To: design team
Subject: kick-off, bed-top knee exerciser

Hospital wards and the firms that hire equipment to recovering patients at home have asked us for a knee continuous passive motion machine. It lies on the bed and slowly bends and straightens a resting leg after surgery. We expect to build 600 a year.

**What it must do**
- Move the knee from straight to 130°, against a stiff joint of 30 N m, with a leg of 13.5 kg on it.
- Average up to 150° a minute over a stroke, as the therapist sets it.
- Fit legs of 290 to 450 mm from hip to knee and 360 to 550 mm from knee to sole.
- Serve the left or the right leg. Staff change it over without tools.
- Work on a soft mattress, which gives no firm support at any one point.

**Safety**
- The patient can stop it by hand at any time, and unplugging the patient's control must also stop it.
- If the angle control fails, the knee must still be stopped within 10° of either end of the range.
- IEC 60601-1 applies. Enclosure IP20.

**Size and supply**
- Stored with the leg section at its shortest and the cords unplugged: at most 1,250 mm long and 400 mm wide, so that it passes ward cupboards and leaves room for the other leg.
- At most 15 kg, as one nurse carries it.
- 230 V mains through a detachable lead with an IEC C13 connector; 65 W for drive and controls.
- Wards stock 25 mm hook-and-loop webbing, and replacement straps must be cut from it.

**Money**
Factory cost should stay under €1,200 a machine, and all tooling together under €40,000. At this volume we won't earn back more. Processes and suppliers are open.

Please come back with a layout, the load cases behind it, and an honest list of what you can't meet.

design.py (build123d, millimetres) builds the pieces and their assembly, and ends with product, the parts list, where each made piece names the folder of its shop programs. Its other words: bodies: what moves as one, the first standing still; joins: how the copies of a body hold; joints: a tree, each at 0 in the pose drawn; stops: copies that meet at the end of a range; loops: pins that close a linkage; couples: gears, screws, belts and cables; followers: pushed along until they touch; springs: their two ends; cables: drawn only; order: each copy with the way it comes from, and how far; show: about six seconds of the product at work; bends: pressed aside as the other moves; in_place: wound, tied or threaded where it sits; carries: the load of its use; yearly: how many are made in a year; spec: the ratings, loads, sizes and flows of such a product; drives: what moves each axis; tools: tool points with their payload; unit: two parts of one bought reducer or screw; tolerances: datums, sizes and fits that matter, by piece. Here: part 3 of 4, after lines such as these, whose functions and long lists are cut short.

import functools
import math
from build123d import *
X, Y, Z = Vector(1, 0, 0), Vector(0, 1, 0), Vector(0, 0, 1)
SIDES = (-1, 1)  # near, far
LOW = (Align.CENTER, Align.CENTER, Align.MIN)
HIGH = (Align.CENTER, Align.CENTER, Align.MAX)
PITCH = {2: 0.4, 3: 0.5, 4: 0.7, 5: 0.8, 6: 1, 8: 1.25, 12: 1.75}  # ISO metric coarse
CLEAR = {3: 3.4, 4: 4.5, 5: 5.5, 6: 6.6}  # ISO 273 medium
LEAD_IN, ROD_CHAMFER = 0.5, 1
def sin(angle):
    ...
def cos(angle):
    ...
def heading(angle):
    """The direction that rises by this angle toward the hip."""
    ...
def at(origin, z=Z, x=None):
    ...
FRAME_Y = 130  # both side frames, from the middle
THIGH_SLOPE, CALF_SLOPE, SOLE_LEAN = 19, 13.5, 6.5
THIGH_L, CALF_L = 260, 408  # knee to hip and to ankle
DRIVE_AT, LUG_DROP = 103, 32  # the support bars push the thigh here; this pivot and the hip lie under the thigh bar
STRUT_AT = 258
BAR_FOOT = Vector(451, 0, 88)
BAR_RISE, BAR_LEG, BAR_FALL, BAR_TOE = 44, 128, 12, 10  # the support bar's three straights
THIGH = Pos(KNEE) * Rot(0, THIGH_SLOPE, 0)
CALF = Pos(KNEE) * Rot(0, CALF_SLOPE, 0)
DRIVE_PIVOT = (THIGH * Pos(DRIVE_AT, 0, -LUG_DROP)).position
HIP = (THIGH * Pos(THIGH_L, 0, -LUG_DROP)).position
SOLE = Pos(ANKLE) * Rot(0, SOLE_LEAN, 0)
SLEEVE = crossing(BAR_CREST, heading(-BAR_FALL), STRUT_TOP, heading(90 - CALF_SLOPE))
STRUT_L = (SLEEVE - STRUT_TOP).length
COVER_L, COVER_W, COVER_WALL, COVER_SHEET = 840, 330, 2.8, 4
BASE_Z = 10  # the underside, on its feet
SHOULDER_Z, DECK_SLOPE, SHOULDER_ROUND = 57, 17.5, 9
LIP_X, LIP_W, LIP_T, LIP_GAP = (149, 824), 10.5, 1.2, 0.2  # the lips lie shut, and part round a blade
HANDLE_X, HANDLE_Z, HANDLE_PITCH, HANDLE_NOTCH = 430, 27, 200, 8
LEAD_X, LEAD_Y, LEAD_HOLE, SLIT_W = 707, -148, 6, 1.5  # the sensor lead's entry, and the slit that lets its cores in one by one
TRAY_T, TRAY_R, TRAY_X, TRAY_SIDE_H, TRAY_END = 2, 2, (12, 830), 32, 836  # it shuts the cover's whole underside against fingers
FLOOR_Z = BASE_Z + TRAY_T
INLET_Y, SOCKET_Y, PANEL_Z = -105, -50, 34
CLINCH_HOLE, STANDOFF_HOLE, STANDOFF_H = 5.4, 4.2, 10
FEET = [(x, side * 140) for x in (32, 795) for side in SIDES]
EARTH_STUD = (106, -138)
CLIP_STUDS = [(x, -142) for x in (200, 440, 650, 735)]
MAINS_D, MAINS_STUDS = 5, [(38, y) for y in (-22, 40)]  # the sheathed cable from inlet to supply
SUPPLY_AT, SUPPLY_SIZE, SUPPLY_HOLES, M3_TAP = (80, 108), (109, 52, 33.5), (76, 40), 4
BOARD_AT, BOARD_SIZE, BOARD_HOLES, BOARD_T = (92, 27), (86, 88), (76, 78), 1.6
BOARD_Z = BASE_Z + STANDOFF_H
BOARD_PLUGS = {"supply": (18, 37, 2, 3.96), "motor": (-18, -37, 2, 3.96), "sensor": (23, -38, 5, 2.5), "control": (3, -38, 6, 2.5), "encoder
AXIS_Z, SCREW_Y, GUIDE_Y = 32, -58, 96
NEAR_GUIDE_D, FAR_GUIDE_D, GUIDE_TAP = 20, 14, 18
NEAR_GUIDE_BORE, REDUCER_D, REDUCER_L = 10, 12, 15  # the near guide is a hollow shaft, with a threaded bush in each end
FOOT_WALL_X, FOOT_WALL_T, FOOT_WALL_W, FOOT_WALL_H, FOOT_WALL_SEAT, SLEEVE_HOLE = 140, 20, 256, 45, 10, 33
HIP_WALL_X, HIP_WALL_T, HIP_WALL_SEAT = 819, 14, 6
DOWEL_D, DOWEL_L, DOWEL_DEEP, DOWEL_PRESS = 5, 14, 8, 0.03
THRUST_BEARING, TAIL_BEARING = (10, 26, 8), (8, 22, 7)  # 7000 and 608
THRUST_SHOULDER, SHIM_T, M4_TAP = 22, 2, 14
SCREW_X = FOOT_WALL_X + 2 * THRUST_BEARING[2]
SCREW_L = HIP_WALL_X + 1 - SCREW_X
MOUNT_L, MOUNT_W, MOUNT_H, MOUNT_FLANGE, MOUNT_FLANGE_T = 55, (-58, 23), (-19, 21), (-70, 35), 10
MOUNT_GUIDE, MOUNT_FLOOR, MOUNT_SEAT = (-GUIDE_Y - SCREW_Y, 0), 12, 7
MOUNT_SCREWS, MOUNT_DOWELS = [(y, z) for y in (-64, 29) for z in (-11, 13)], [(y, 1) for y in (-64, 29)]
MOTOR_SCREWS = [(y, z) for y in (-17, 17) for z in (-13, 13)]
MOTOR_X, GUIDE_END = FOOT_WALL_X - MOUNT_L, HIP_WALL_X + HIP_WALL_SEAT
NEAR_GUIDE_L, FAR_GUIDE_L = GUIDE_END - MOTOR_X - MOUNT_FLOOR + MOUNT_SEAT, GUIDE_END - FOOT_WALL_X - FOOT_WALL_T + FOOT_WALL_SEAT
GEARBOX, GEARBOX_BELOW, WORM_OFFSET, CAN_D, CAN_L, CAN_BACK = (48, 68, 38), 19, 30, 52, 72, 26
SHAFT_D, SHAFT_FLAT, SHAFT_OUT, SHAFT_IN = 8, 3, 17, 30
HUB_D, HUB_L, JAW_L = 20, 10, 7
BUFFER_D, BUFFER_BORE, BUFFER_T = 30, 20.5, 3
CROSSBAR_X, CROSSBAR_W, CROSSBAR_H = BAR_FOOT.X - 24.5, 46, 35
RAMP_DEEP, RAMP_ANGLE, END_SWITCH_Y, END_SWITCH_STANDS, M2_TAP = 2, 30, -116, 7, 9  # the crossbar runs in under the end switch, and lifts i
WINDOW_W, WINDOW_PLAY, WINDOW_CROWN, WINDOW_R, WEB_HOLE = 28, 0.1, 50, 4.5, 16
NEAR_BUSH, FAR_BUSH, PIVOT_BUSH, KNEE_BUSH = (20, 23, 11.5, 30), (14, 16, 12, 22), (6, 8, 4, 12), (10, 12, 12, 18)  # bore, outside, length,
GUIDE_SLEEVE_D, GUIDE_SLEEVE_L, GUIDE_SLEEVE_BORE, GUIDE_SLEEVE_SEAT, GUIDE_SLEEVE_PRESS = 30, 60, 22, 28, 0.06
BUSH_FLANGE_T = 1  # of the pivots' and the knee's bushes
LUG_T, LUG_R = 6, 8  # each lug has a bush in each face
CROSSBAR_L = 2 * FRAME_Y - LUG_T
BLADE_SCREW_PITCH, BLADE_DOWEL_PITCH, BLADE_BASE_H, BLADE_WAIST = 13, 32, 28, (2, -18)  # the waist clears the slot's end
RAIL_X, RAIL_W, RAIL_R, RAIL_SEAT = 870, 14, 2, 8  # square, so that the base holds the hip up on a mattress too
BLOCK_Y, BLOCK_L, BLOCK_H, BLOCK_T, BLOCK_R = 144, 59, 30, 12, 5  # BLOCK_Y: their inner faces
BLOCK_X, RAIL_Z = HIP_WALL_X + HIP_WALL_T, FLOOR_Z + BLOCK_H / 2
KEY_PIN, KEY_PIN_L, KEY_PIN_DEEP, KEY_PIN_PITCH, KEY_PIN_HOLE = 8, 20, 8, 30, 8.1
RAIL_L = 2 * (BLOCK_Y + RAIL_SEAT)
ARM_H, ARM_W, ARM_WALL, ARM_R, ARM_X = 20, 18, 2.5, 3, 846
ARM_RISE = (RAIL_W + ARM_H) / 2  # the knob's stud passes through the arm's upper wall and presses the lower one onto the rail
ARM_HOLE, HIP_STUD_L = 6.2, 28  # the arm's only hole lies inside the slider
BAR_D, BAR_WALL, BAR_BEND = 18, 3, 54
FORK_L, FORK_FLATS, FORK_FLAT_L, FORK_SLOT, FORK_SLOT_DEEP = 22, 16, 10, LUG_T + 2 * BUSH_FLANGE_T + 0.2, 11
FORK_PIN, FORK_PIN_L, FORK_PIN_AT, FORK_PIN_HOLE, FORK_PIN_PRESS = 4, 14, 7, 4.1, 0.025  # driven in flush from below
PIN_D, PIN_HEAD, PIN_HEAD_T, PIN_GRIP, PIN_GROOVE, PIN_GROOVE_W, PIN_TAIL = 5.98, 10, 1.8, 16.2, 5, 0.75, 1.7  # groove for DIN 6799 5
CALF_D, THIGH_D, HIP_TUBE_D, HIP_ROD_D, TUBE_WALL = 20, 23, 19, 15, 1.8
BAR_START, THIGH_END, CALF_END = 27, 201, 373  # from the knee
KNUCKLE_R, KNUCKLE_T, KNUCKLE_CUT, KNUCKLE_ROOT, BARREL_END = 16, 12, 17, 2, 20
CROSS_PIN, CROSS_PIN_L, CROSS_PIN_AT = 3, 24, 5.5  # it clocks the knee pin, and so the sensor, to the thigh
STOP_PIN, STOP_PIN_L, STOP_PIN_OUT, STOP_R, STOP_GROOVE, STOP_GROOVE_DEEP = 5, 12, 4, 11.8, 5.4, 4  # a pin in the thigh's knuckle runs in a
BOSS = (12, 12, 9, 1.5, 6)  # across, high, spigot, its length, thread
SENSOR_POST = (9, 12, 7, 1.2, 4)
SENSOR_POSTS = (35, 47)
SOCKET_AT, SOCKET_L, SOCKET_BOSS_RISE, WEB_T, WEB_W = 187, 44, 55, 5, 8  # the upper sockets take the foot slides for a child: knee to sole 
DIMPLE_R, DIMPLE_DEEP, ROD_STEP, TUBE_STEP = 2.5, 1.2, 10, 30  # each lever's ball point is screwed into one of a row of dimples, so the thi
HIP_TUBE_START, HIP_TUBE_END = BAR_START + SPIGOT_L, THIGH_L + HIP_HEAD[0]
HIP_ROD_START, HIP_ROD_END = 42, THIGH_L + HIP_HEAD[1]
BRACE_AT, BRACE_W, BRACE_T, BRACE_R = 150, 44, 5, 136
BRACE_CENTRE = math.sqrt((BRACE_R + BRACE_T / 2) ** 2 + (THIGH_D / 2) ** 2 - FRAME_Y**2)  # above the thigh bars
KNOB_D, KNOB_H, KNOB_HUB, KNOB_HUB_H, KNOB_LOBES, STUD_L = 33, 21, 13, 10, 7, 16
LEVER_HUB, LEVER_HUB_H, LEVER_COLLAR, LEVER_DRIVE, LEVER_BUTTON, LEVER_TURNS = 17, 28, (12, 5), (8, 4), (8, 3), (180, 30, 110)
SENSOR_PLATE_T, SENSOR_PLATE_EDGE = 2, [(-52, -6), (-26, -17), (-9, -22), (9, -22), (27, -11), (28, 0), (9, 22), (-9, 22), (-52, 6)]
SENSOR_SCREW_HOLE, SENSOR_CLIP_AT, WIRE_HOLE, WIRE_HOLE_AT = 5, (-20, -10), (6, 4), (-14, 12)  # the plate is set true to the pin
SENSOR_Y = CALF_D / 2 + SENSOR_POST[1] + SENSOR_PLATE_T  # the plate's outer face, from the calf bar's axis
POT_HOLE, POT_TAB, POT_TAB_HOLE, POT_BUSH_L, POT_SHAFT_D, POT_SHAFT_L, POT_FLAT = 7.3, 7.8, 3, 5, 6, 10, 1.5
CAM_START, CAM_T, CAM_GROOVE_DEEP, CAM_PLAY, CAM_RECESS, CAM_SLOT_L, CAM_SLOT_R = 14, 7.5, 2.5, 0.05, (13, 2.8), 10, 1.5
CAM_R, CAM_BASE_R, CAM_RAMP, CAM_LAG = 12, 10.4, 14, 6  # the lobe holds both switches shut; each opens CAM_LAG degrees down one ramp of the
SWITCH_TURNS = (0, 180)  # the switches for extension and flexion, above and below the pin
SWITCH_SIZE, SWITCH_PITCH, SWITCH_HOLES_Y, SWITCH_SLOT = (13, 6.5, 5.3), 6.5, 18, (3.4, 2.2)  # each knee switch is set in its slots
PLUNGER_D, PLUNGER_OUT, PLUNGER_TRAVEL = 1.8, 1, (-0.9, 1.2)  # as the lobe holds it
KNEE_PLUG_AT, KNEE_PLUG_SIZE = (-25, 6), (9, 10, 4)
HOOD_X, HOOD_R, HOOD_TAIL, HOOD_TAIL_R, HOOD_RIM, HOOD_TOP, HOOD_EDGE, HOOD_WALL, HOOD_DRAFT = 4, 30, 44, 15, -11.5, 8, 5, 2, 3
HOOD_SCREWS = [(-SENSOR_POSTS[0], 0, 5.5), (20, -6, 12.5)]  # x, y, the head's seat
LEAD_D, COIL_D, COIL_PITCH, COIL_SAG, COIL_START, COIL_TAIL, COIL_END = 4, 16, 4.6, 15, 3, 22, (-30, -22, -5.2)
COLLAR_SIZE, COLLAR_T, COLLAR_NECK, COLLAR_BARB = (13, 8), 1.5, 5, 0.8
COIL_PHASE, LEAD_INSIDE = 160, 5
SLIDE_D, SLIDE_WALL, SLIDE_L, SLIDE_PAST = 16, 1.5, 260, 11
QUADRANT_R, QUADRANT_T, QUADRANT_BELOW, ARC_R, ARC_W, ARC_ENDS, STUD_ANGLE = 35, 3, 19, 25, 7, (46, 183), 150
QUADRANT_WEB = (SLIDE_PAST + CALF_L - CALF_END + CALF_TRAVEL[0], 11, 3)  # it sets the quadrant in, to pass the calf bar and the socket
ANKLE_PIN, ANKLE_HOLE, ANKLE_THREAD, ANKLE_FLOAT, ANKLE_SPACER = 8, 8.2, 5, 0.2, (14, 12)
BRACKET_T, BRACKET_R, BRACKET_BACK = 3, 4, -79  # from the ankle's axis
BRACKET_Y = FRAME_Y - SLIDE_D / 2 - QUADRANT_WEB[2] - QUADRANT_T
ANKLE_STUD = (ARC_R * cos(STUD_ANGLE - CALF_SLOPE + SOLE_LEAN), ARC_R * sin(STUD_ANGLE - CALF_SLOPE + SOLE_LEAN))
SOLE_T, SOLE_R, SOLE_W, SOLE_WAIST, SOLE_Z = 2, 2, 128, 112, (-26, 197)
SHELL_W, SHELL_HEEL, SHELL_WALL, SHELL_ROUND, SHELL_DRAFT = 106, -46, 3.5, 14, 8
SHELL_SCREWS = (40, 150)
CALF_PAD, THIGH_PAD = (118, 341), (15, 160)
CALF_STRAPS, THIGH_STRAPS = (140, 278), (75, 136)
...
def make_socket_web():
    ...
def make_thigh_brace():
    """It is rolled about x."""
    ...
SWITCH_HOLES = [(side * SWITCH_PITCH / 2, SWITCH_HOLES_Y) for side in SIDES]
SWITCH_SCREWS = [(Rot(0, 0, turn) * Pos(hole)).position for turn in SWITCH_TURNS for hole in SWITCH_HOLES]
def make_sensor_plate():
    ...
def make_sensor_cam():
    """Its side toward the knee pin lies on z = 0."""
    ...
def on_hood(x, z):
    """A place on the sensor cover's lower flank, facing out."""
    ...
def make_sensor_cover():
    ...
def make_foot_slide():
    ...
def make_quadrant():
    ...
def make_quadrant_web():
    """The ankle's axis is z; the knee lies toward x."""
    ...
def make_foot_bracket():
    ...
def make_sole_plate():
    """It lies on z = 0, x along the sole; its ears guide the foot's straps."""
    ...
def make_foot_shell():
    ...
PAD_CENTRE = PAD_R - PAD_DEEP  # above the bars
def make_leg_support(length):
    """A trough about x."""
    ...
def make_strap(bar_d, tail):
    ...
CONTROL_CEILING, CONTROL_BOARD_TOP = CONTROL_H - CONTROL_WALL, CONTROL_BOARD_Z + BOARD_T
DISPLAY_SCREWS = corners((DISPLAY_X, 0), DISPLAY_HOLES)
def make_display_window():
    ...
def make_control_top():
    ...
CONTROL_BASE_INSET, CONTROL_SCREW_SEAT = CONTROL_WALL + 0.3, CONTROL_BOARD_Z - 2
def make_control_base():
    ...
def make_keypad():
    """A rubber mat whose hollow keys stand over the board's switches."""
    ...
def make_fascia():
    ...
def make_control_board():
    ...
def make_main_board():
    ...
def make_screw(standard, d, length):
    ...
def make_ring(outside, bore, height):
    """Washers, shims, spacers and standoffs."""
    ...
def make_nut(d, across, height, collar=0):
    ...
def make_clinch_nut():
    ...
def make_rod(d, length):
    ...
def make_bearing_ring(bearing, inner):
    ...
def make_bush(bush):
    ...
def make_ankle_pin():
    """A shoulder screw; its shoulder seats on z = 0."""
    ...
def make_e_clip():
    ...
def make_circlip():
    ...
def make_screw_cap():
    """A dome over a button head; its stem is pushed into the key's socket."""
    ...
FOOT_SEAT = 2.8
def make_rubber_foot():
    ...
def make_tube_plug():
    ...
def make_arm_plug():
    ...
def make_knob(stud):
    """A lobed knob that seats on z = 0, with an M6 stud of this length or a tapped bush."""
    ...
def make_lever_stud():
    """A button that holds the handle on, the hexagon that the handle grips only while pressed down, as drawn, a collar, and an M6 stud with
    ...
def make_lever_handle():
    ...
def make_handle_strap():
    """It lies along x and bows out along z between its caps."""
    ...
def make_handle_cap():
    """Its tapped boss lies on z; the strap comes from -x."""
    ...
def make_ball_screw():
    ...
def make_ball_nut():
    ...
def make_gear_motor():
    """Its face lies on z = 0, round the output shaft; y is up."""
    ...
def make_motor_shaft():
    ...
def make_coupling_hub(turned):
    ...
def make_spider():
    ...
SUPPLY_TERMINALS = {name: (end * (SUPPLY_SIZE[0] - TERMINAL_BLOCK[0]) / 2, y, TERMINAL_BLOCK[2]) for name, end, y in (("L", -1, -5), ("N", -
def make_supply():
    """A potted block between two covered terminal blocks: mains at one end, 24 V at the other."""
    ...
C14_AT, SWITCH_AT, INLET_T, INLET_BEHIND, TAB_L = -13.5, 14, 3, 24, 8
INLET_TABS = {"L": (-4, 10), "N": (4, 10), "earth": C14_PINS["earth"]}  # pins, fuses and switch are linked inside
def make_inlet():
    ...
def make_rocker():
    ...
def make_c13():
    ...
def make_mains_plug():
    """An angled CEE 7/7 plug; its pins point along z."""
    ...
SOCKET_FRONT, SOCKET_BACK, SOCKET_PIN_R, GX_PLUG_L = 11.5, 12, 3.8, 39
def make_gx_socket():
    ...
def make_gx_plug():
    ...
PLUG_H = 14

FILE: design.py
def make_board_plug(ways, pitch):
    """A keyed header with its latching plug."""
    with BuildPart() as plug:
        Box(ways * pitch + 2.4, 1.6 * pitch + 1.8, PLUG_H - 5, align=LOW)
        Box(ways * pitch + 0.6, 1.6 * pitch, PLUG_H, align=LOW)
        with Locations((0, 0.8 * pitch + 1.4, 4)):
            Box(pitch, 1, 5, align=LOW)
        with Locations((0, 0, PLUG_H)):
            with GridLocations(pitch, 0, ways, 1):
                Box(pitch - 0.6, pitch, 3, mode=Mode.SUBTRACT)
    return plug.part


LUG_END, LUG_RING_T = (17, 0, 1.65), 0.75


def make_ring_terminal():
    with BuildPart() as terminal:
        Cylinder(4, LUG_RING_T, align=LOW)
        Box(7.5, 2.8, LUG_RING_T, align=(Align.MIN, Align.CENTER, Align.MIN))
        Hole(2.15)
        with Locations(at(LUG_END, X)):
            Cylinder(2.15, 10, align=HIGH)
    return terminal.part


CLIP_REACH, CLIP_T = 10, 2.4


def in_clip(d):
    """Where a cable lies in its clip."""
    return 0, -CLIP_REACH, (d + CLIP_T) / 2


def make_p_clip(d):
    """Its screw stands on z; the cable lies along x."""
    with BuildPart() as clip:
        with BuildSketch(Plane.YZ):
            with Locations(in_clip(d)[1:]):
                Circle((d + CLIP_T) / 2)
            with Locations((-CLIP_REACH, 0)):
                Rectangle(CLIP_REACH + 5, CLIP_T, align=(Align.MIN, Align.MIN))
            with Locations(in_clip(d)[1:]):
                Circle(d / 2, mode=Mode.SUBTRACT)
        extrude(amount=5, both=True)
        Hole(2.2)
    return clip.part


def make_cord_clip():
    """An eye round the cord, which lies along z, and two sprung jaws."""
    with BuildPart() as clip:
        with BuildSketch():
            Circle(CORD_D / 2 + 2)
            with Locations((13, 0)):
                RectangleRounded(22, 7, 2)
            with Locations((18, 0)):
                SlotOverall(16, 2, mode=Mode.SUBTRACT)
            Circle(CORD_D / 2, mode=Mode.SUBTRACT)
        extrude(amount=3, both=True)
    return clip.part


def make_grommet(hole, bore, panel, sleeve=0):
    """It grips a panel under z = 0; a sleeve guards the cord against kinks."""
    r, flange = hole / 2, hole / 2 + 1.5
    top = [(bore / 2, sleeve), (bore / 2 + 1, sleeve)] if sleeve else [(bore / 2, 1.5), (flange - 0.6, 1.5)]
    with BuildPart() as grommet:
        revolve(outline([*top, (flange, 0.9), (flange, 0), (r, 0), (r, -panel), (flange, -panel), (flange - 0.6, -panel - 1.5), (bore / 2, -panel - 1.5)]), Axis.Z)
    return grommet.part


def make_lead_collar():
    """It snaps into the sensor cover's notch, round the lead."""
    r = COLLAR_NECK / 2
    with BuildPart() as collar:
        with BuildSketch():
            SlotOverall(*COLLAR_SIZE)
        extrude(amount=COLLAR_T)
        fillet(collar.edges().group_by(Axis.Z)[-1], 1)
        revolve(outline([(0, 0), (r, 0), (r, -HOOD_WALL), (r + COLLAR_BARB, -HOOD_WALL), (r, -HOOD_WALL - 1), (0, -HOOD_WALL - 1)]), Axis.Z)
        Hole(LEAD_D / 2)
    return collar.part


POT_LUGS = [(x, -17, -3.55) for x in (-5, 0, 5)]


def make_pot_body():
    with BuildPart() as body:
        Cylinder(8.25, 8.5, align=HIGH)
        Cylinder(3.5, POT_BUSH_L, align=LOW)
        with Locations((0, -6.25, -2.6)):
            Box(14, 12.5, 1.4)
        with Locations(*POT_LUGS):
            Box(2.2, 6, 0.5, align=(Align.CENTER, Align.MIN, Align.CENTER))
        with Locations((POT_TAB, 0, 0.5)):
            Box(0.9, 2.4, 2)
        with Locations((0, 0, POT_BUSH_L)):
            Hole(POT_SHAFT_D / 2 + 0.06, POT_BUSH_L + 1.5)
    return body.part


def make_pot_shaft():
    with BuildPart() as shaft:
        revolve(outline([(r, z - 1.4) for r, z in rod_outline(POT_SHAFT_D, POT_SHAFT_L + 1.4, LEAD_IN)]), Axis.Z)
        with Locations((0, POT_FLAT, POT_BUSH_L)):
            Box(POT_SHAFT_D, POT_SHAFT_D, POT_SHAFT_L, align=(Align.CENTER, Align.MIN, Align.MIN), mode=Mode.SUBTRACT)
    return shaft.part


SWITCH_FACE = CAM_R + PLUNGER_OUT
SWITCH_LEADS = [(side * 2.5, SWITCH_FACE + SWITCH_SIZE[1], -SWITCH_SIZE[2] / 2) for side in SIDES]


def make_limit_switch():
    """It hangs under z = 0, with its plunger toward the origin."""
    with BuildPart() as switch:
        with Locations((0, SWITCH_FACE)):
            Box(*SWITCH_SIZE, align=(Align.CENTER, Align.MIN, Align.MAX))
        chamfer(switch.edges().filter_by(Axis.Z), 0.4)
        with Locations(*SWITCH_HOLES):
            Hole(1.05)
        with Locations(at((0, SWITCH_FACE, -SWITCH_SIZE[2] / 2), -Y)):
            Hole(PLUNGER_D / 2 + 0.05, 4)
    return switch.part


def make_switch_plunger():
    r = PLUNGER_D / 2
    with BuildPart() as plunger:
        revolve(outline([(0, 4), (r, 4), (r, r), (0, 0, r)]), Axis.Z)
    return plunger.part


def make_knee_plug():
    """A keyed pair of housings, plugged together along y; it hangs under z = 0."""
    with BuildPart() as plug:
        Box(KNEE_PLUG_SIZE[0], KNEE_PLUG_SIZE[1] / 2, KNEE_PLUG_SIZE[2], align=(Align.CENTER, Align.MIN, Align.MAX))
        with Locations((0, 0, -KNEE_PLUG_SIZE[2] / 2)):
            Box(KNEE_PLUG_SIZE[0] - 1, KNEE_PLUG_SIZE[1], KNEE_PLUG_SIZE[2] - 1)
    return plug.part


def make_display():
    """A 16 x 2 character module on its pin header; its lines run along y."""
    with BuildPart() as display:
        with Locations((*DISPLAY_PINS, 0)):
            Box(2.5, 16 * 2.54, DISPLAY_STANDS, align=LOW)
        with Locations((0, 0, DISPLAY_STANDS)):
            Box(36, 80, BOARD_T, align=LOW)
            Box(24.3, 71.3, BOARD_T + DISPLAY_H, align=LOW)
        with Locations((0, 0, DISPLAY_STANDS + BOARD_T + DISPLAY_H)):
            Box(16, 64.5, 1, mode=Mode.SUBTRACT)
        with Locations(*corners((0, 0), DISPLAY_HOLES)):
            Hole(DISPLAY_HOLE / 2)
    return display.part


def make_coiled_lead(length, grommet, sensor):
    """It hangs along z and sags toward x; one straight end goes through the grommet, the other into the sensor's cover."""
    turns = round((length - COIL_TAIL) / COIL_PITCH)
    straight = [(grommet * Pos(0, 0, z)).position for z in range(-LEAD_INSIDE, COIL_START)]
    wound = [(k * COIL_PITCH / 8, COIL_PHASE + k * 45, (COIL_D - LEAD_D) / 2 * min(1, k / 6, (8 * turns - k) / 6)) for k in range(8 * turns + 1)]
    tail = [(turns * COIL_PITCH + (length - turns * COIL_PITCH) * k / 6, 0, 0) for k in (1, 2)]
    entry = [(sensor * Pos(COIL_END) * Pos(0, y)).position for y in (-4, -2, 0)]
    with BuildPart() as coil:
        with BuildLine() as path:
            Spline(*straight, *[(4 * COIL_SAG * z * (length - z) / length**2 + r * cos(a), r * sin(a), z) for z, a, r in wound + tail], *entry)
        with BuildSketch(Plane(path.line @ 0, z_dir=path.line % 0)):
            Circle(LEAD_D / 2)
        sweep(path=path.line)
    return coil.part


# ================================================================ where the pieces stand
NEAR, FAR = SIDES
BARS = [side * FRAME_Y for side in SIDES]
FOOT_WALL = at((FOOT_WALL_X, 0, FLOOR_Z), X, Y)
HIP_WALL = at((HIP_WALL_X, 0, FLOOR_Z), X, Y)
SUPPLY = Pos(*SUPPLY_AT, FLOOR_Z)
BOARD = Pos(*BOARD_AT, BOARD_Z)
INLET = on_panel(INLET_Y)
GX = on_panel(SOCKET_Y, TRAY_T)
GROMMET = on_deck(LEAD_X, LEAD_Y)
HANDLE = on_side(HANDLE_X, HANDLE_Z, NEAR)
HANDLE_CAPS = [HANDLE * Rot(0, 0, angle) * Pos(HANDLE_PITCH / 2, 0) for angle in (180, 0)]
EARTH_LUG = Pos(*EARTH_STUD, FLOOR_Z + 0.8) * Rot(0, 0, 180)
MAINS_CLIPS = [Pos(x, y, FLOOR_Z) * Rot(0, 0, -90) for x, y in MAINS_STUDS]
SLIDER = Pos(RAIL_X, FRAME_Y, RAIL_Z)
HIP_POST = at(HIP + Y * FRAME_Y, Z, Y)
GUIDE_SLEEVE = at((CROSSBAR_X - CROSSBAR_W / 2, -GUIDE_Y, AXIS_Z), -X)
COUPLING_X = MOTOR_X + SHAFT_OUT
FLIP = Rot(180, 0, 0)


def on_screw(x, way=X):
    """A place on the screw's axis, with y up."""
    return at((x, SCREW_Y, AXIS_Z), way, Z.cross(way))


def across(frame, x, side, out=0.0, z=0.0):
    """A place on a side frame, facing out, with x along the leg."""
    return frame * at((x, side * (FRAME_Y + out), z), Y * side, X)


def bosses(place, bar, hole=BOSS[2]):
    return [place * at((0, 0, z), Vector(cos(a), sin(a), 0), Z) * Pos(0, 0, bar[0] / 2) for d, z, a in bar[2] if d == hole]


def clamping(boss, bar_d, inner_d, turn=0):
    """A knob or lever whose stud bears on the inner tube."""
    return boss * Pos(0, 0, STUD_L - (bar_d - inner_d) / 2) * Rot(0, 0, turn)


PIVOTS = [*(at(point + Y * y, Y * y, X) for point in (BAR_FOOT, DRIVE_PIVOT) for y in BARS), at(HIP + Y * FRAME_Y, Y, X)]
FORKS = [at(point + Y * y, way, Z.cross(way)) for y in BARS for point, way in ((BAR_FOOT, -heading(BAR_RISE)), (DRIVE_PIVOT, heading(BAR_TOE)))]
THIGH_BARS = [THIGH * at((BAR_START, y, 0), X, Z) for y in BARS]
HIP_TUBE_PLACE = THIGH * at((HIP_TUBE_START, FRAME_Y, 0), X, Z)
CALF_BARS = [(CALF * at((-BAR_START, y, 0), -X, Y * y), bar) for y, bar in zip(BARS, (NEAR_CALF_BAR, FAR_CALF_BAR))]
SOCKETS = [CALF * at((-SOCKET_AT, side * FRAME_Y, CALF_D + WEB_T), -X, Vector(0, side * cos(SOCKET_BOSS_RISE), sin(SOCKET_BOSS_RISE))) for side in SIDES]
CALF_BOSSES = [bosses(*bar)[0] for bar in CALF_BARS]
THIGH_BOSSES = [bosses(place, THIGH_BAR)[0] for place in THIGH_BARS]
HIP_BOSS = bosses(HIP_TUBE_PLACE, HIP_TUBE)[0]
SPARE_LEVER = THIGH_BOSSES[0] * Pos(0, 0, BOSS[1]) * Rot(0, 0, LEVER_TURNS[0])  # screwed home, until the hip tube is plugged in on its side
LEVERS = [SPARE_LEVER, clamping(THIGH_BOSSES[1], THIGH_D, HIP_TUBE_D - 2 * DIMPLE_DEEP, LEVER_TURNS[1]), clamping(HIP_BOSS, HIP_TUBE_D, HIP_ROD_D - 2 * DIMPLE_DEEP, LEVER_TURNS[2])]
KNOBS = [clamping(boss, CALF_D, SLIDE_D) for boss in CALF_BOSSES]
HIP_KNOB = SLIDER * Pos(0, 0, RAIL_W / 2 + ARM_WALL + HIP_STUD_L)
HIP_ARM = at((HIP.X, FRAME_Y, RAIL_Z + ARM_RISE), -X, Z)
GUIDE_ENDS = [at((GUIDE_END - NEAR_GUIDE_L, -GUIDE_Y, AXIS_Z), X), at((GUIDE_END, -GUIDE_Y, AXIS_Z), -X)]
SLIDES = [CALF * at((-CALF_L - SLIDE_PAST, y, 0), X, Z) for y in BARS]
ANKLE_STUDS = [across(SOLE, ANKLE_STUD[0], side, BRACKET_Y - BRACKET_T - FRAME_Y, ANKLE_STUD[1]) for side in SIDES]
SOLE_PLATE = SOLE * at((BRACKET_BACK + BRACKET_T, 0, 0), X, Z)
SENSOR = across(CALF, 0, NEAR, SENSOR_Y)
POT = SENSOR * at((0, 0, 0), -Z, Y)
P_CLIPS = [*(Pos(x, y, FLOOR_Z) for x, y in CLIP_STUDS), SENSOR * at((*SENSOR_CLIP_AT, -SENSOR_PLATE_T), -Z, Y)]
KNEE_PINS = [across(THIGH, 0, side) for side in SIDES]
SENSOR_BACK = SENSOR * Pos(0, 0, -SENSOR_PLATE_T)
KNEE_PLUG = SENSOR_BACK * Pos(KNEE_PLUG_AT)
END_SWITCH = at((HIP_WALL_X - END_SWITCH_STANDS, END_SWITCH_Y, END_SWITCH_Z), X, Y)
SWITCHES = [*(SENSOR_BACK * Rot(0, 0, turn) for turn in SWITCH_TURNS), END_SWITCH]
PLUNGERS = [place * at((0, CAM_R + free, -SWITCH_SIZE[2] / 2), Y) for place, free in zip(SWITCHES, (0, 0, PLUNGER_TRAVEL[0]))]
CONTROL_PLUG = CONTROL * Pos(CONTROL_PLUG_X, 0, CONTROL_BOARD_Z) * FLIP * Rot(0, 0, -90)
CONTROL_SLEEVE = CONTROL * Pos(CONTROL_L, 0, CONTROL_RIM) * Rot(0, -CONTROL_DRAFT, 0) * at((0, 0, CORD_Z - CONTROL_RIM), X)
COLLAR = SENSOR * on_hood(*COIL_END[::2])
COIL_FOOT = (GROMMET * Pos(0, 0, COIL_START)).position
COIL_HEAD = (SENSOR * Pos(*COIL_END)).position
COIL = at(COIL_FOOT, COIL_HEAD - COIL_FOOT, Y.cross(COIL_HEAD - COIL_FOOT))

if __name__ == "__main__":
    lip, buffer, blade, block, fork, bar, pin = make_slot_lip(), make_buffer(), make_blade(), make_rail_block(), make_fork(), make_support_bar(), make_pivot_pin()
    clinch_nut, foot, stud, lock_nut, e_clip, handle_cap = make_clinch_nut(), make_rubber_foot(), make_rod(4, 10), make_nut(4, 7, 3.2, 1.8), make_e_clip(), make_handle_cap()
    boss, post, lug, thigh_bar, socket, web = make_boss(BOSS), make_boss(SENSOR_POST), make_drive_lug(), make_thigh_bar(), make_frame_tube(*SOCKET), make_socket_web()
    thigh_knuckle, knee_pin, knee_cap, strut, quadrant_web = make_thigh_knuckle(), make_knee_pin(), make_knee_cap(), make_strut(), make_quadrant_web()
    cross_pin, stop_pin, switch_nut, mains_clip, screw_cap = make_rod(CROSS_PIN, CROSS_PIN_L), make_rod(STOP_PIN, STOP_PIN_L), make_nut(2, 4, 1.6), make_p_clip(MAINS_D), make_screw_cap()
    ring, cup, ball, slide, quadrant, tube_plug = make_sleeve_ring(), make_sleeve_cup(), make_sleeve_ball(), make_foot_slide(), make_quadrant(), make_tube_plug()
    knob, ankle_knob, lever_stud, lever_handle, calf_strap = make_knob(STUD_L), make_knob(None), make_lever_stud(), make_lever_handle(), make_strap(CALF_D, CALF_TAIL)
    clip, power_plug, dowel, ankle_pin, ankle_stud = make_p_clip(LEAD_D), make_board_plug(2, 3.96), make_rod(DOWEL_D, DOWEL_L), make_ankle_pin(), make_rod(6, 35)
    thrust_inner, thrust_outer, control_plug, fork_pin = make_bearing_ring(THRUST_BEARING, True), make_bearing_ring(THRUST_BEARING, False), make_board_plug(6, 2.5), make_rod(FORK_PIN, FORK_PIN_L)
    switch, plunger, key_pin, display_nut = make_limit_switch(), make_switch_plunger(), make_rod(KEY_PIN, KEY_PIN_L), make_nut(2.5, 5, 2)
    assembly = Compound(children=[
        Pos() * make_tray(),  # Tray-1
        *[Pos(x, y, FLOOR_Z) * clinch_nut for x, y in FEET],  # Foot nut
        *[on_side(*place, TRAY_UNDER + TRAY_T) * FLIP * clinch_nut for place in COVER_SCREWS],  # Cover nut
        *[place * Pos(0, 0, -TRAY_T) * stud for place in (Pos(*EARTH_STUD, FLOOR_Z), *P_CLIPS, *MAINS_CLIPS)],  # Clinch stud
        *[Pos(x, y, BASE_Z) * make_ring(STANDOFF_HOLE, 3, STANDOFF_H) for x, y in corners(BOARD_AT, BOARD_HOLES)],  # Standoff
        *[Pos(x, y, BASE_Z) * foot for x, y in (*FEET, (HIP.X, FRAME_Y))],  # Rubber foot
        *[Pos(x, y, BASE_Z - FOOT_SEAT) * FLIP * make_screw("ISO7380", 4, 8) for x, y in (*FEET, (HIP.X, FRAME_Y))],  # Foot screw
        HANDLE * make_handle_strap(),  # Handle strap-1
        *[place * handle_cap for place in HANDLE_CAPS],  # Handle cap
        *[place * Pos(0, 0, -TRAY_UNDER - TRAY_T) * FLIP * make_screw("ISO7380", 4, 10) for place in HANDLE_CAPS],  # Handle screw
        Pos() * make_cover(),  # Cover-1
        *[on_deck(sum(LIP_X) / 2, side * (FRAME_Y - LIP_T / 2 * sin(DECK_SLOPE))) * Pos(0, edge * (LIP_GAP + LIP_W) / 2) * lip for side in SIDES for edge in SIDES],  # Slot lip
        *[on_side(*place) * make_screw("ISO7380", 4, 8) for place in COVER_SCREWS],  # Cover screw
        *[on_side(*place) * screw_cap for place in COVER_SCREWS],  # Screw cap
        GROMMET * make_grommet(LEAD_HOLE, LEAD_D - 0.2, COVER_WALL),  # Grommet-1
        INLET * make_inlet(),  # Inlet-1
        INLET * Pos(0, SWITCH_AT, INLET_T - 1) * make_rocker(),  # Mains switch-1
        INLET * make_c13(),  # Mains connector-1
        MAINS_PLUG * make_mains_plug(),  # Mains plug-1
        GX * make_gx_socket(),  # Control socket-1
        GX * Pos(0, 0, TRAY_T) * make_nut(16, 18, 2),  # Control socket nut-1
        GX * Pos(0, 0, 1) * make_gx_plug(),  # Control plug-1
        Pos(*EARTH_STUD, FLOOR_Z) * make_ring(9, 4.3, 0.8),  # Earth washer-1
        EARTH_LUG * make_ring_terminal(),  # Earth terminal-1
        EARTH_LUG * Pos(0, 0, LUG_RING_T) * lock_nut,  # Earth nut-1
        *[place * clip for place in P_CLIPS],  # P-clip
        *[place * mains_clip for place in MAINS_CLIPS],  # Mains clip
        *[place * Pos(0, 0, CLIP_T) * lock_nut for place in (*P_CLIPS, *MAINS_CLIPS)],  # P-clip nut
        SUPPLY * make_supply(),  # Power supply-1
        *[Pos(x, y, BASE_Z) * FLIP * make_screw("ISO7045", 3, 5) for x, y in corners(SUPPLY_AT, SUPPLY_HOLES)],  # Supply screw
        BOARD * make_main_board(),  # Main board-1
        *[BOARD * Pos(x, y, BOARD_T) * make_screw("ISO7045", 3, 6) for x, y in corners((0, 0), BOARD_HOLES)],  # Board screw
        *[BOARD * Pos(*BOARD_PLUGS[name][:2], BOARD_T) * power_plug for name in ("supply", "motor")],  # Power plug
        BOARD * Pos(*BOARD_PLUGS["sensor"][:2], BOARD_T) * make_board_plug(*BOARD_PLUGS["sensor"][2:]),  # Sensor plug-1
        BOARD * Pos(*BOARD_PLUGS["encoder"][:2], BOARD_T) * make_board_plug(*BOARD_PLUGS["encoder"][2:]),  # Encoder plug-1
        *[place * control_plug for place in (BOARD * Pos(*BOARD_PLUGS["control"][:2], BOARD_T), CONTROL_PLUG)],  # Signal plug
        FOOT_WALL * make_foot_wall(),  # Foot wall-1
        HIP_WALL * make_hip_wall(),  # Hip wall-1
        *[Pos(x, y, BASE_Z) * FLIP * make_screw("ISO7380", 5, 10) for x, y in WALL_SCREWS],  # Wall screw
        at((GUIDE_END, -GUIDE_Y, AXIS_Z), -X) * make_guide(NEAR_GUIDE_D, NEAR_GUIDE_L, REDUCER_D, NEAR_GUIDE_BORE),  # Near guide-1
        *[place * make_ring(REDUCER_D, 6, REDUCER_L) for place in GUIDE_ENDS],  # Thread reducer
        at((GUIDE_END, GUIDE_Y, AXIS_Z), -X) * make_guide(FAR_GUIDE_D, FAR_GUIDE_L),  # Far guide-1
        *[at((x, side * GUIDE_Y, AXIS_Z), way) * make_screw("ISO10642", 6, 20) for ends, way in (((MOTOR_X, FOOT_WALL_X), -X), ((BLOCK_X, BLOCK_X), X)) for x, side in zip(ends, SIDES)],  # Guide screw
        *[at((x, -GUIDE_Y, AXIS_Z), X) * buffer for x in (MOTOR_X + MOUNT_FLOOR, HIP_WALL_X - BUFFER_T)],  # Buffer
        *[on_screw(FOOT_WALL_X + k * THRUST_BEARING[2]) * thrust_outer for k in (0, 1)],  # Thrust bearing outer ring
        *[on_screw(FOOT_WALL_X + k * THRUST_BEARING[2]) * thrust_inner for k in (0, 1)],  # Thrust bearing inner ring
        on_screw(SCREW_X + SCREW_L) * make_bearing_ring(TAIL_BEARING, False),  # Tail bearing outer ring-1
        on_screw(SCREW_X + SCREW_L) * make_bearing_ring(TAIL_BEARING, True),  # Tail bearing inner ring-1
        on_screw(SCREW_X + SCREW_L + TAIL_BEARING[2]) * make_circlip(),  # Circlip-1
        on_screw(SCREW_X) * make_ball_screw(),  # Ball screw-1
        on_screw(FOOT_WALL_X - SHIM_T) * make_ring(14, 10, SHIM_T),  # Shim-1
        on_screw(FOOT_WALL_X - SHIM_T, -X) * make_nut(10, 16, 5),  # Lock nut-1
        on_screw(COUPLING_X) * make_coupling_hub(0),  # Motor hub-1
        on_screw(COUPLING_X) * make_spider(),  # Spider-1
        on_screw(COUPLING_X + JAW_L, -X) * make_coupling_hub(90),  # Screw hub-1
        *[Pos(x, SCREW_Y, AXIS_Z + SHAFT_FLAT + 6) * make_screw("ISO4026", 4, 6) for x in (COUPLING_X - HUB_L / 2, COUPLING_X + JAW_L + HUB_L / 2)],  # Hub screw
        on_screw(MOTOR_X) * make_gear_motor(),  # Gear motor-1
        on_screw(MOTOR_X) * make_motor_shaft(),  # Motor shaft-1
        on_screw(MOTOR_X) * make_motor_mount(),  # Motor mount-1
        *[on_screw(FOOT_WALL_X + DOWEL_DEEP - DOWEL_L) * Pos(y, z) * dowel for y, z in MOUNT_DOWELS],  # Mount dowel
        *[on_screw(FOOT_WALL_X - MOUNT_FLANGE_T) * Pos(y, z) * FLIP * make_screw("ISO4762", 5, 20) for y, z in MOUNT_SCREWS],  # Mount screw
        *[on_screw(MOTOR_X - GEARBOX[2]) * Pos(y, z) * FLIP * make_screw("ISO4762", 4, 50) for y, z in MOTOR_SCREWS],  # Motor screw
        Pos(CROSSBAR_X, 0, AXIS_Z) * make_crossbar(),  # Crossbar-1
        GUIDE_SLEEVE * make_guide_sleeve(),  # Guide sleeve-1

        *[GUIDE_SLEEVE * end * make_bush(NEAR_BUSH) for end in (Pos(0, 0, GUIDE_SLEEVE_L), Pos(0, 0, -CROSSBAR_W) * FLIP)],  # Near guide bush
        at((CROSSBAR_X + CROSSBAR_W / 2, GUIDE_Y, AXIS_Z), X) * make_bush(FAR_BUSH),  # Far guide bush-1
        on_screw(CROSSBAR_X - WINDOW_PLAY / 2) * make_ball_nut(),  # Ball nut-1
        *[at(BAR_FOOT + Y * (side * FRAME_Y), -Y, X) * blade for side in SIDES],  # Blade
        *[at((CROSSBAR_X + end * BLADE_DOWEL_PITCH / 2, side * (CROSSBAR_L / 2 - DOWEL_DEEP), AXIS_Z), Y * side) * dowel for side in SIDES for end in SIDES],  # Blade dowel
        *[at((CROSSBAR_X + end * BLADE_SCREW_PITCH / 2, side * (FRAME_Y + LUG_T / 2), AXIS_Z), Y * side) * make_screw("ISO7380", 5, 16) for side in SIDES for end in SIDES],  # Blade screw
        *[at((BLOCK_X, side * BLOCK_Y, RAIL_Z), Y * -side, X) * block for side in SIDES],  # Rail block
        *[at((RAIL_X + x, side * (BLOCK_Y + KEY_PIN_DEEP), RAIL_Z + z), Y * -side) * key_pin for side in SIDES for x, z in KEY_PINS],  # Block dowel
        *[HIP_WALL * Pos(y, h) * FLIP * make_screw("ISO4762", 6, 25) for y, h in BLOCK_HOLES],  # Block screw
        *[HIP_WALL * Pos(y, h) * FLIP * make_ring(4, 2.2, END_SWITCH_STANDS) for y, h in END_SWITCH_HOLES],  # End switch spacer
        *[END_SWITCH * Pos(x, y, -SWITCH_SIZE[2]) * FLIP * make_screw("ISO7045", 2, 20) for x, y in SWITCH_HOLES],  # End switch screw
        at((RAIL_X, -RAIL_L / 2, RAIL_Z), Y, Z) * make_rail(),  # Rail-1
        *[at((RAIL_X, side * (BLOCK_Y + BLOCK_T), RAIL_Z), Y * side) * make_screw("ISO7380", 4, 12) for side in SIDES],  # Rail screw
        SLIDER * make_slider(),  # Slider-1
        HIP_ARM * make_hip_arm(),  # Hip arm-1
        HIP_ARM * Pos(0, 0, ARM_L) * make_arm_plug(),  # Arm plug-1
        HIP_POST * make_hip_post(),  # Hip post-1
        *[place * face * Pos(0, 0, LUG_T / 2) * make_bush(PIVOT_BUSH) for face in (Pos(), FLIP) for place in PIVOTS],  # Pivot bush
        *[place * Pos(0, 0, FORK_FLATS / 2) * pin for place in PIVOTS],  # Pivot pin
        *[place * Pos(0, 0, FORK_FLATS / 2 - PIN_GRIP) * FLIP * Rot(0, 0, 90) * e_clip for place in PIVOTS],  # E-clip
        *[Pos(BAR_FOOT + Y * y) * bar for y in BARS],  # Support bar
        *[place * fork for place in FORKS],  # Fork
        *[place * at((0, -BAR_D / 2, -FORK_L - FORK_PIN_AT), Y) * fork_pin for place in FORKS],  # Fork pin
        THIGH * at((HIP_ROD_START, FRAME_Y, 0), X, Z) * make_hip_rod(),  # Hip rod-1
        THIGH * at((THIGH_L, FRAME_Y, -LUG_DROP), -Y, X) * make_hip_lug(),  # Hip lug-1
        HIP_TUBE_PLACE * make_hip_tube(),  # Hip tube-1
        *[place * thigh_bar for place in THIGH_BARS],  # Thigh bar
        *[THIGH * at((DRIVE_AT, side * FRAME_Y, -LUG_DROP), -Y, X) * lug for side in SIDES],  # Drive lug
        THIGH * Pos(BRACE_AT, 0, BRACE_CENTRE) * make_thigh_brace(),  # Thigh brace-1
        *[THIGH * at((0, y, 0), -X, Y * -y) * thigh_knuckle for y in BARS],  # Thigh knuckle
        *[place * boss for place in (*THIGH_BOSSES, HIP_BOSS, *CALF_BOSSES, *(bosses(place, SOCKET)[0] for place in SOCKETS))],  # Clamp boss
        *[place * lever_stud for place in LEVERS],  # Lever stud
        *[place * lever_handle for place in LEVERS],  # Lever handle
        *[place * knob for place in KNOBS],  # Clamp knob
        HIP_KNOB * make_knob(HIP_STUD_L),  # Hip knob-1
        *[place * knee_pin for place in KNEE_PINS],  # Knee pin
        *[place * Pos(0, 0, BUSH_FLANGE_T / 2) * FLIP * make_bush(KNEE_BUSH) for place in KNEE_PINS],  # Knee bush
        *[place * Pos(0, 0, -KNUCKLE_T) * FLIP * knee_cap for place in KNEE_PINS],  # Knee cap
        *[place * at((0, -CROSS_PIN_L / 2, -CROSS_PIN_AT), Y) * cross_pin for place in KNEE_PINS],  # Knee cross pin
        *[place * Pos(STOP_R, 0, STOP_PIN_OUT - STOP_PIN_L) * stop_pin for place in KNEE_PINS],  # Knee stop pin
        CALF * at((0, -FRAME_Y, 0), X, -Y) * make_calf_knuckle(NEAR),  # Calf knuckle-1
        CALF * at((0, FRAME_Y, 0), X, Y) * make_calf_knuckle(FAR),  # Far calf knuckle-1
        CALF_BARS[0][0] * make_frame_tube(*NEAR_CALF_BAR),  # Near calf bar-1
        CALF_BARS[1][0] * make_frame_tube(*FAR_CALF_BAR),  # Far calf bar-1
        *[CALF * Pos(-SOCKET_AT - SOCKET_L / 2, y, CALF_D / 2) * web for y in BARS],  # Socket web
        *[place * socket for place in SOCKETS],  # Socket
        *[CALF * Pos(-STRUT_AT, y, -STRUT_L) * strut for y in BARS],  # Strut
        *[CALF * at((-STRUT_AT, y, -STRUT_L), X) * ring for y in BARS],  # Sleeve ring
        *[CALF * at((-STRUT_AT, y, -STRUT_L), X * end) * cup for y in BARS for end in SIDES],  # Sleeve cup
        *[at(SLEEVE + Y * y, heading(-BAR_FALL)) * ball for y in BARS],  # Sleeve ball
        *[place * post for place in bosses(*CALF_BARS[0], SENSOR_POST[2])],  # Sensor post
        SENSOR * make_sensor_plate(),  # Sensor plate-1
        SENSOR * Pos(*HOOD_SCREWS[1][:2], -SENSOR_PLATE_T) * FLIP * clinch_nut,  # Sensor nut-1
        SENSOR * Pos(WIRE_HOLE_AT) * make_grommet(*WIRE_HOLE, SENSOR_PLATE_T),  # Sensor grommet-1
        SENSOR * Pos(-SENSOR_POSTS[1], 0) * make_screw("ISO7045", 4, 10),  # Sensor plate screw-1
        POT * make_pot_body(),  # Potentiometer-1
        POT * Pos(0, 0, SENSOR_PLATE_T) * make_nut(7, 10, 2),  # Potentiometer nut-1
        KNEE_PINS[0] * at((0, 0, SENSOR_Y), -Z, -X) * make_pot_shaft(),  # Potentiometer shaft-1
        KNEE_PINS[0] * Pos(0, 0, CAM_START) * make_sensor_cam(),  # Sensor cam-1
        *[place * switch for place in SWITCHES],  # Limit switch
        *[place * plunger for place in PLUNGERS],  # Limit switch plunger
        *[SENSOR * Pos(point) * make_screw("ISO7045", 2, 10) for point in SWITCH_SCREWS],  # Switch screw
        *[SENSOR_BACK * Pos(point - Z * SWITCH_SIZE[2]) * FLIP * switch_nut for point in SWITCH_SCREWS],  # Switch nut
        KNEE_PLUG * make_knee_plug(),  # Knee plug-1
        SENSOR * make_sensor_cover(),  # Sensor cover-1
        SENSOR * Pos(HOOD_SCREWS[0]) * make_screw("ISO7045", 4, 16),  # Short sensor cover screw-1
        SENSOR * Pos(HOOD_SCREWS[1]) * make_screw("ISO7045", 4, 20),  # Long sensor cover screw-1
        COIL * make_coiled_lead((COIL_HEAD - COIL_FOOT).length, COIL.inverse() * GROMMET, COIL.inverse() * SENSOR),  # Coiled lead-1
        COLLAR * make_lead_collar(),  # Lead collar-1
        *[place * slide for place in SLIDES],  # Foot slide
        *[place * FLIP * tube_plug for place in SLIDES],  # Tube plug
        *[CALF * at((-CALF_L, side * (BRACKET_Y + QUADRANT_T / 2), 0), -Y, X) * quadrant for side in SIDES],  # Quadrant
        *[CALF * at((-CALF_L, side * (FRAME_Y - (SLIDE_D + QUADRANT_WEB[2]) / 2), 0), -Y, X) * quadrant_web for side in SIDES],  # Quadrant web
        *[across(CALF, -CALF_L, side, BRACKET_Y - FRAME_Y) * FLIP * ankle_pin for side in SIDES],  # Ankle pin
        SOLE * make_foot_bracket(),  # Foot bracket-1
        *[place * ankle_stud for place in ANKLE_STUDS],  # Ankle stud
        *[place * Pos(0, 0, BRACKET_T + QUADRANT_T) * make_ring(ANKLE_SPACER[0], CLEAR[6], ANKLE_SPACER[1]) for place in ANKLE_STUDS],  # Ankle spacer
        *[place * Pos(0, 0, BRACKET_T + QUADRANT_T + ANKLE_SPACER[1]) * ankle_knob for place in ANKLE_STUDS],  # Ankle knob
        SOLE_PLATE * make_sole_plate(),  # Sole plate-1
        SOLE_PLATE * Pos(0, 0, SOLE_T) * make_foot_shell(),  # Foot shell-1
        *[SOLE_PLATE * Pos(x, 0, -BRACKET_T) * FLIP * clinch_nut for x in SHELL_SCREWS],  # Shell nut
        *[SOLE_PLATE * Pos(x, 0, SOLE_T + SHELL_WALL) * make_screw("ISO10642", 4, 12) for x in SHELL_SCREWS],  # Shell screw
        CALF * Pos(-CALF_PAD[1], 0, PAD_CENTRE) * make_leg_support(CALF_PAD[1] - CALF_PAD[0]),  # Calf support-1
        THIGH * Pos(THIGH_PAD[0], 0, PAD_CENTRE) * make_leg_support(THIGH_PAD[1] - THIGH_PAD[0]),  # Thigh support-1
        *[CALF * Pos(-x, 0, PAD_CENTRE) * calf_strap for x in CALF_STRAPS],  # Calf strap
        THIGH * Pos(THIGH_STRAPS[0], 0, PAD_CENTRE) * make_strap(THIGH_D, THIGH_TAIL),  # Long thigh strap-1
        THIGH * Pos(THIGH_STRAPS[1], 0, PAD_CENTRE) * make_strap(THIGH_D, None),  # Short thigh strap-1
        CONTROL * make_control_base(),  # Control base-1
        CONTROL * make_control_top(),  # Control top-1
        CONTROL * Pos(0, 0, CONTROL_BOARD_Z) * make_control_board(),  # Control board-1
        CONTROL * Pos(DISPLAY_X, 0, CONTROL_BOARD_TOP) * make_display(),  # Display-1
        *[CONTROL * Pos(x, y, CONTROL_BOARD_TOP) * make_ring(5, DISPLAY_HOLE, DISPLAY_STANDS) for x, y in DISPLAY_SCREWS],  # Display spacer
        *[CONTROL * Pos(x, y, CONTROL_BOARD_TOP + DISPLAY_STANDS + BOARD_T) * make_screw("ISO7045", 2.5, 10) for x, y in DISPLAY_SCREWS],  # Display screw
        *[CONTROL * Pos(x, y, CONTROL_BOARD_Z) * FLIP * display_nut for x, y in DISPLAY_SCREWS],  # Display nut
        CONTROL * make_display_window(),  # Display window-1
        CONTROL * make_keypad(),  # Keypad-1
        CONTROL * make_fascia(),  # Fascia-1
        CONTROL_SLEEVE * make_grommet(CORD_NECK, CORD_D, CONTROL_WALL, SLEEVE_L),  # Cord sleeve-1
        CORD_CLIP * make_cord_clip(),  # Cord clip-1
        *[CONTROL * Pos(x, y, CONTROL_SCREW_SEAT) * FLIP * make_screw("ISO7045", 2.9, 9.5) for x, y in CONTROL_SCREWS],  # Control screw
    ])


# ================================================================ product
def made(material, finish, *names, **more):
    return {name: {"folder": name.lower().replace(" ", "_"), "material": material, "finish": finish, **more} for name in names}


def bought(what, material, finish, grams, *threads, **more):
    return {"bought": what, "material": material, "finish": finish, "grams": grams, **({"threads": list(threads)} if threads else {}), **more}


def thread(male, d, start, end, pitch=None):
    ends = [list(p) if isinstance(p, tuple) else [0, 0, p] for p in (start, end)]
    return {"male": male, "d": d, "pitch": pitch or PITCH[d], "from": ends[0], "to": ends[1]}


def copies(name, *numbers):
    return [f"{name}-{n}" for n in numbers]


def ones(*names):
    return [f"{name}-1" for name in names]


def pairs(*names):
    return [f"{name}-{n}" for name in names for n in (1, 2)]


def fours(*names):
    return [f"{name}-{n}" for name in names for n in (1, 2, 3, 4)]


def pivot_bushes(*pivots):
    """The outer and the inner bush of each."""
    return [f"Pivot bush-{n + k}" for n in pivots for k in (0, len(PIVOTS))]


def xyz(v):
    return [round(c, 4) for c in v]


def joined(kind, host, *others):
    return [[other, host, kind] for other in others]


def put(names, way=None, travel=30, **more):
    step = {"put": [names] if isinstance(names, str) else names, **more}
    return {**step, "from": xyz(way), "travel": travel} if way else step


def group(name, first, *steps):
    return {"group": name, "steps": [put(first), *steps]}


def joint(name, kind, on, moves, point, axis, limits=None, **more):
    return {"name": name, "type": kind, "on": on, "moves": moves, "at": xyz(point), "axis": xyz(axis), **({"range": list(limits)} if limits else {}), **more}


def bushing(pivot, side):
    return [put(bush, Y * way) for bush, way in zip(pivot_bushes(pivot), (side, -side))]


def facing(place):
    return place.z_axis.direction


def end(place, point, way):
    """A cable's end, and the way it runs there."""
    return (place * Pos(point)).position, (Location((0, 0, 0), place.orientation) * Pos(way)).position


def cable(d, colour, *points, body="base"):
    return {"d": d, "finish": f"{colour} rubber", "through": [[body, xyz(p[0]), xyz(p[1])] if len(p) == 2 else [body, list(p)] for p in points]}


def tab(name):
    return end(INLET, (*INLET_TABS[name], -INLET_BEHIND - TAB_L), -Z)


def supply_terminal(name, way):
    return end(SUPPLY, SUPPLY_TERMINALS[name], Z * way)


def knee_pin(k, side):
    """A way of the knee's plug, on the lead's side (-1) or the sensors'; cores run away from the base."""
    return end(KNEE_PLUG, (1.5 * k, side * KNEE_PLUG_SIZE[1] / 2, -KNEE_PLUG_SIZE[2] / 2), Y)


def board_pin(name, offset=0.0, way=-1):
    return end(BOARD, (BOARD_PLUGS[name][0] + offset * BOARD_PLUGS[name][3], BOARD_PLUGS[name][1], BOARD_T + PLUG_H), Z * way)


STEEL, ALLOY, CHROME = "structural steel S355", "aluminium 6061-T6", "chrome"
IVORY, TEAL, BLACK = "#e6e0d2 plastic", "#0f5f78 plastic", "black plastic"
MOTOR = "worm gear motor 24 V, can 52, 25:1, self-locking, 260 rpm free, 1.7 N m at 4.5 A and 220 rpm, peak 3 N m, two Hall sensors, shaft 8"
THRUST_UNIT = "angular contact ball bearing 7000, 10 x 26 x 8, sealed, paired back to back"
SWITCH_UNIT = "sealed subminiature changeover microswitch 13 x 6.5 x 5.3 with cam plunger and leads, gold contacts, 1 A 24 V, IP67"
BUSH_STRIP = "mild steel strip with sintered bronze and PTFE lining"
BALL_SCREW = f"ball screw and block nut 12 x 4, thread {SCREW_L} long, 8.8 kN"
COUPLING = "jaw coupling 20 x 27, bores 8, 5 N m"
INLET_UNIT = "IEC 60320 C14 power entry module with two-pole switch and two 5 x 20 fuses T1.6A H, 250 V, prewired, shrouded tabs, snap-in"
GX_UNIT = "keyed circular panel socket M16 x 1, 6 pins, 125 V, 5 A"
POT_UNIT = "conductive plastic potentiometer 16 mm, 10k linear, 300 degrees, D shaft 10, M7, 5 million cycles"
LEVER_UNIT = "safety clamping lever M6 x 16 with a hardened ball point, turns its stud only while pressed down, lever 48 mm, plastic"
HANDLE_UNIT = "strap handle 242 x 24 with steel core and end caps, 30 kg"
THIGH_WAY, CALF_WAY = heading(-THIGH_SLOPE), -heading(-CALF_SLOPE)  # from the knee outward
THIGH_UP, CALF_UP, SOLE_OUT = heading(90 - THIGH_SLOPE), heading(90 - CALF_SLOPE), heading(-SOLE_LEAN)
CONTROL_UP = facing(CONTROL)
CORES = [(k - 2.5, colour) for k, colour in enumerate(("red", "black", "white", "grey", "yellow", "orange"))]
KNEE_CORES = [(k - 2, colour) for k, colour in enumerate(("yellow", "orange", "red", "white", "black"))]  # extension switch, flexion switch, 5 V, wiper, ground
SHEATH = [((33, -64, 18), Vector(-0.4, 1, -0.1).normalized()), ((21, 84, 42), Vector(0, 0.8, 0.6))]  # where the mains cable's sheath ends
BUNDLE = (Vector(690, -147, 27), Vector(-0.9, 0, -0.4).normalized())  # where the sensor's cores are wrapped again
END_SHEATH = (Vector(808, -148, 48), Vector(-0.8, -0.1, -0.6).normalized())  # where the sheath of the end switch's two cores ends
SHORTEST = {"hip tube": 0, "thigh length": 0, "hip lever": 0, "thigh lever": 0}
PIVOT_CLIP_WAY = [(place * FLIP * Rot(0, 0, 90)).x_axis.direction * -1 for place in PIVOTS]
NAMED_SIDES = list(zip((1, 2), SIDES, ("near", "far")))
CALF_KNUCKLES = {NEAR: "Calf knuckle-1", FAR: "Far calf knuckle-1"}

product = {
    "name": "Knee continuous passive motion machine",
    "yearly": 600,
    "pieces": {
        **made("ABS V0", IVORY, "Cover"),
        **made("ABS", IVORY, "Sensor cover"),
        **made("rubber EPDM", "#ece8de rubber", "Slot lip", flexible=True),
        **made("rubber NBR", "black rubber", "Buffer"),
        **made("aluminium 5052-H32", "aluminium", "Tray"),
        **made(ALLOY, "aluminium", "Foot wall", "Hip wall", "Crossbar", "Motor mount"),
        **made(STEEL, "blackened steel", "Guide sleeve"),
        **made(ALLOY, "anodised aluminium", "Rail block", "Slider"),
        **made("hardened shaft steel", "bright steel", "Near guide", "Far guide"),
        **made("mild steel S235", "zinc steel", "Sensor plate"),
        **made("stainless steel 304", "stainless steel", "Blade", "Rail"),
        **made("stainless steel 303", "stainless steel", "Pivot pin", "Fork"),
        **made("stainless steel 420", "stainless steel", "Knee pin"),  # bar that is sold quenched and tempered, QT800
        **made("alloy steel 25CrMo4", CHROME, "Support bar"),  # bent soft, then quenched and tempered to 900 MPa or more, plated and baked
        **made(STEEL, CHROME, "Hip arm", "Hip post", "Hip rod", "Hip lug", "Hip tube", "Thigh bar", "Drive lug", "Thigh brace", "Clamp boss"),
        **made(STEEL, CHROME, "Thigh knuckle", "Calf knuckle", "Far calf knuckle", "Near calf bar", "Far calf bar", "Socket web", "Socket", "Strut", "Sleeve ring", "Sensor post", "Foot slide", "Quadrant", "Quadrant web"),
        **made("brass C360", "nickel", "Sleeve cup"),
        **made("acetal (POM)", BLACK, "Sleeve ball", "Knee cap", "Sensor cam"),
        **made("aluminium 5052-H32", "#8c8e92 paint", "Foot bracket"),
        **made("aluminium 5052-H32", "#3f9c94 paint", "Sole plate"),
        **made("PP", TEAL, "Foot shell"),
        **made("ABS", TEAL, "Calf support", "Thigh support"),
        **made("fabric", "black fabric", "Calf strap", "Long thigh strap", "Short thigh strap", flexible=True),
        **made("ABS", BLACK, "Control base", "Control top"),
        **made("silicone", "#4f9fae rubber", "Keypad"),
        **made("PET", "#dfe3e4 plastic", "Fascia"),
        **made("PC", "clear", "Display window"),
        **made("FR4", "green", "Main board", "Control board"),
        **{name: {"bought": standard} for standard, names in {
            "CLINCH M4": ["Foot nut", "Cover nut", "Sensor nut", "Shell nut"],
            "STUD M4x10": ["Clinch stud"],
            "STUD M6x35": ["Ankle stud"],
            "STANDOFF M3x10": ["Standoff"],
            "ISO7380 M4x8": ["Foot screw", "Cover screw"],
            "ISO7380 M4x10": ["Handle screw"],
            "ISO7380 M5x10": ["Wall screw"],
            "ISO7380 M5x16": ["Blade screw"],
            "ISO4762 M4x50": ["Motor screw"],
            "ISO4762 M5x20": ["Mount screw"],
            "ISO4762 M6x25": ["Block screw"],
            "ISO10642 M4x12": ["Shell screw"],
            "ISO10642 M6x20": ["Guide screw"],
            "ISO7045 M2x10": ["Switch screw"],
            "ISO7045 M2x20": ["End switch screw"],
            "ISO7045 M2.5x10": ["Display screw"],
            "ISO7045 M3x5": ["Supply screw"],
            "ISO7045 M3x6": ["Board screw"],
            "ISO7045 M4x10": ["Sensor plate screw"],
            "ISO7045 M4x16": ["Short sensor cover screw"],
            "ISO7045 M4x20": ["Long sensor cover screw"],
            "ISO4026 M4x6": ["Hub screw"],
            "TAPPING 2.9x9.5": ["Control screw"],
            "ISO4032 M2": ["Switch nut"],
            "ISO4032 M2.5": ["Display nut"],
            "ISO10511 M4": ["Earth nut", "P-clip nut"],
            "ISO4035 M10x1": ["Lock nut"],
            "ISO7089 M4": ["Earth washer"],
            "ISO2338 3x24": ["Knee cross pin"],
            "ISO2338 4x14": ["Fork pin"],
            "ISO2338 5x14": ["Blade dowel", "Mount dowel"],
            "ISO2338 8x20": ["Block dowel"],
            "DIN6799 5": ["E-clip"],
            "BEARING 608": ["Tail bearing outer ring", "Tail bearing inner ring"],
        }.items() for name in names},
        "Rail screw": {"bought": "ISO7380 M4x12", "finish": "stainless steel"},
        "Screw cap": bought("push-in dome cap for M4 button head screws, 9.6 across", "PP", IVORY, 0.06),
        "Cord clip": bought("bed clip with an eye for a 5 mm cord", "PA6", BLACK, 1),
        "Rubber foot": bought("rubber foot 20 x 10, screw hole M4, 9 kg", "rubber", "black rubber", 3.4),
        "Handle strap": bought(HANDLE_UNIT, "PVC on spring steel", BLACK, 55),
        "Handle cap": bought(HANDLE_UNIT, "zinc", CHROME, 25, thread(False, 4, -TRAY_UNDER, 9.5 - TRAY_UNDER)),
        "Grommet": bought("strain relief for a 6 mm hole, 3 mm panel, moulded on the coiled lead", "rubber", "black rubber", 0.3, flexible=True),
        "Lead collar": bought("oval snap-in grommet 13 x 8 for a 4 mm lead, 2 mm wall", "rubber", "black rubber", 0.2, flexible=True),
        "Sensor grommet": bought("rubber grommet for a 6 mm hole, 6 x 4, 2 mm panel", "rubber", "black rubber", 0.3, flexible=True),
        "Cord sleeve": bought("cord sleeve with strain relief for an 8 mm hole, 5 mm cord", "rubber", "black rubber", 1),
        "Inlet": bought(INLET_UNIT, "PA6", BLACK, 27),
        "Mains switch": bought(INLET_UNIT, "PC", "red plastic", 1.5),
        "Mains connector": bought("IEC C13 connector, moulded on the 3 x 1 mm2 mains cord, 10 A", "PVC", BLACK, 30),
        "Mains plug": bought("European mains plug CEE 7/7, angled, moulded on the cord, 10 A", "PVC", BLACK, 45),
        "Control socket": bought(GX_UNIT, "zinc", "nickel", 11.5, thread(True, 16, 0, SOCKET_FRONT, 1)),
        "Control socket nut": bought(GX_UNIT, "brass", "nickel", 1.4, thread(False, 16, 0, 2, 1)),
        "Control plug": bought("keyed circular cable plug M16 x 1, 6 contacts, 125 V, 5 A", "zinc", "blackened steel", 23, thread(False, 16, 3.5, 10.5, 1)),
        "Earth terminal": bought("insulated ring terminal M4 for 1 mm2", "copper", "tin", 0.6),

        "P-clip": bought("nylon P-clip 4 mm, 10 wide, M4, black", "PA6", BLACK, 0.55, flexible=True),
        "Mains clip": bought("nylon P-clip 5 mm, 10 wide, M4, black", "PA6", BLACK, 0.6, flexible=True),
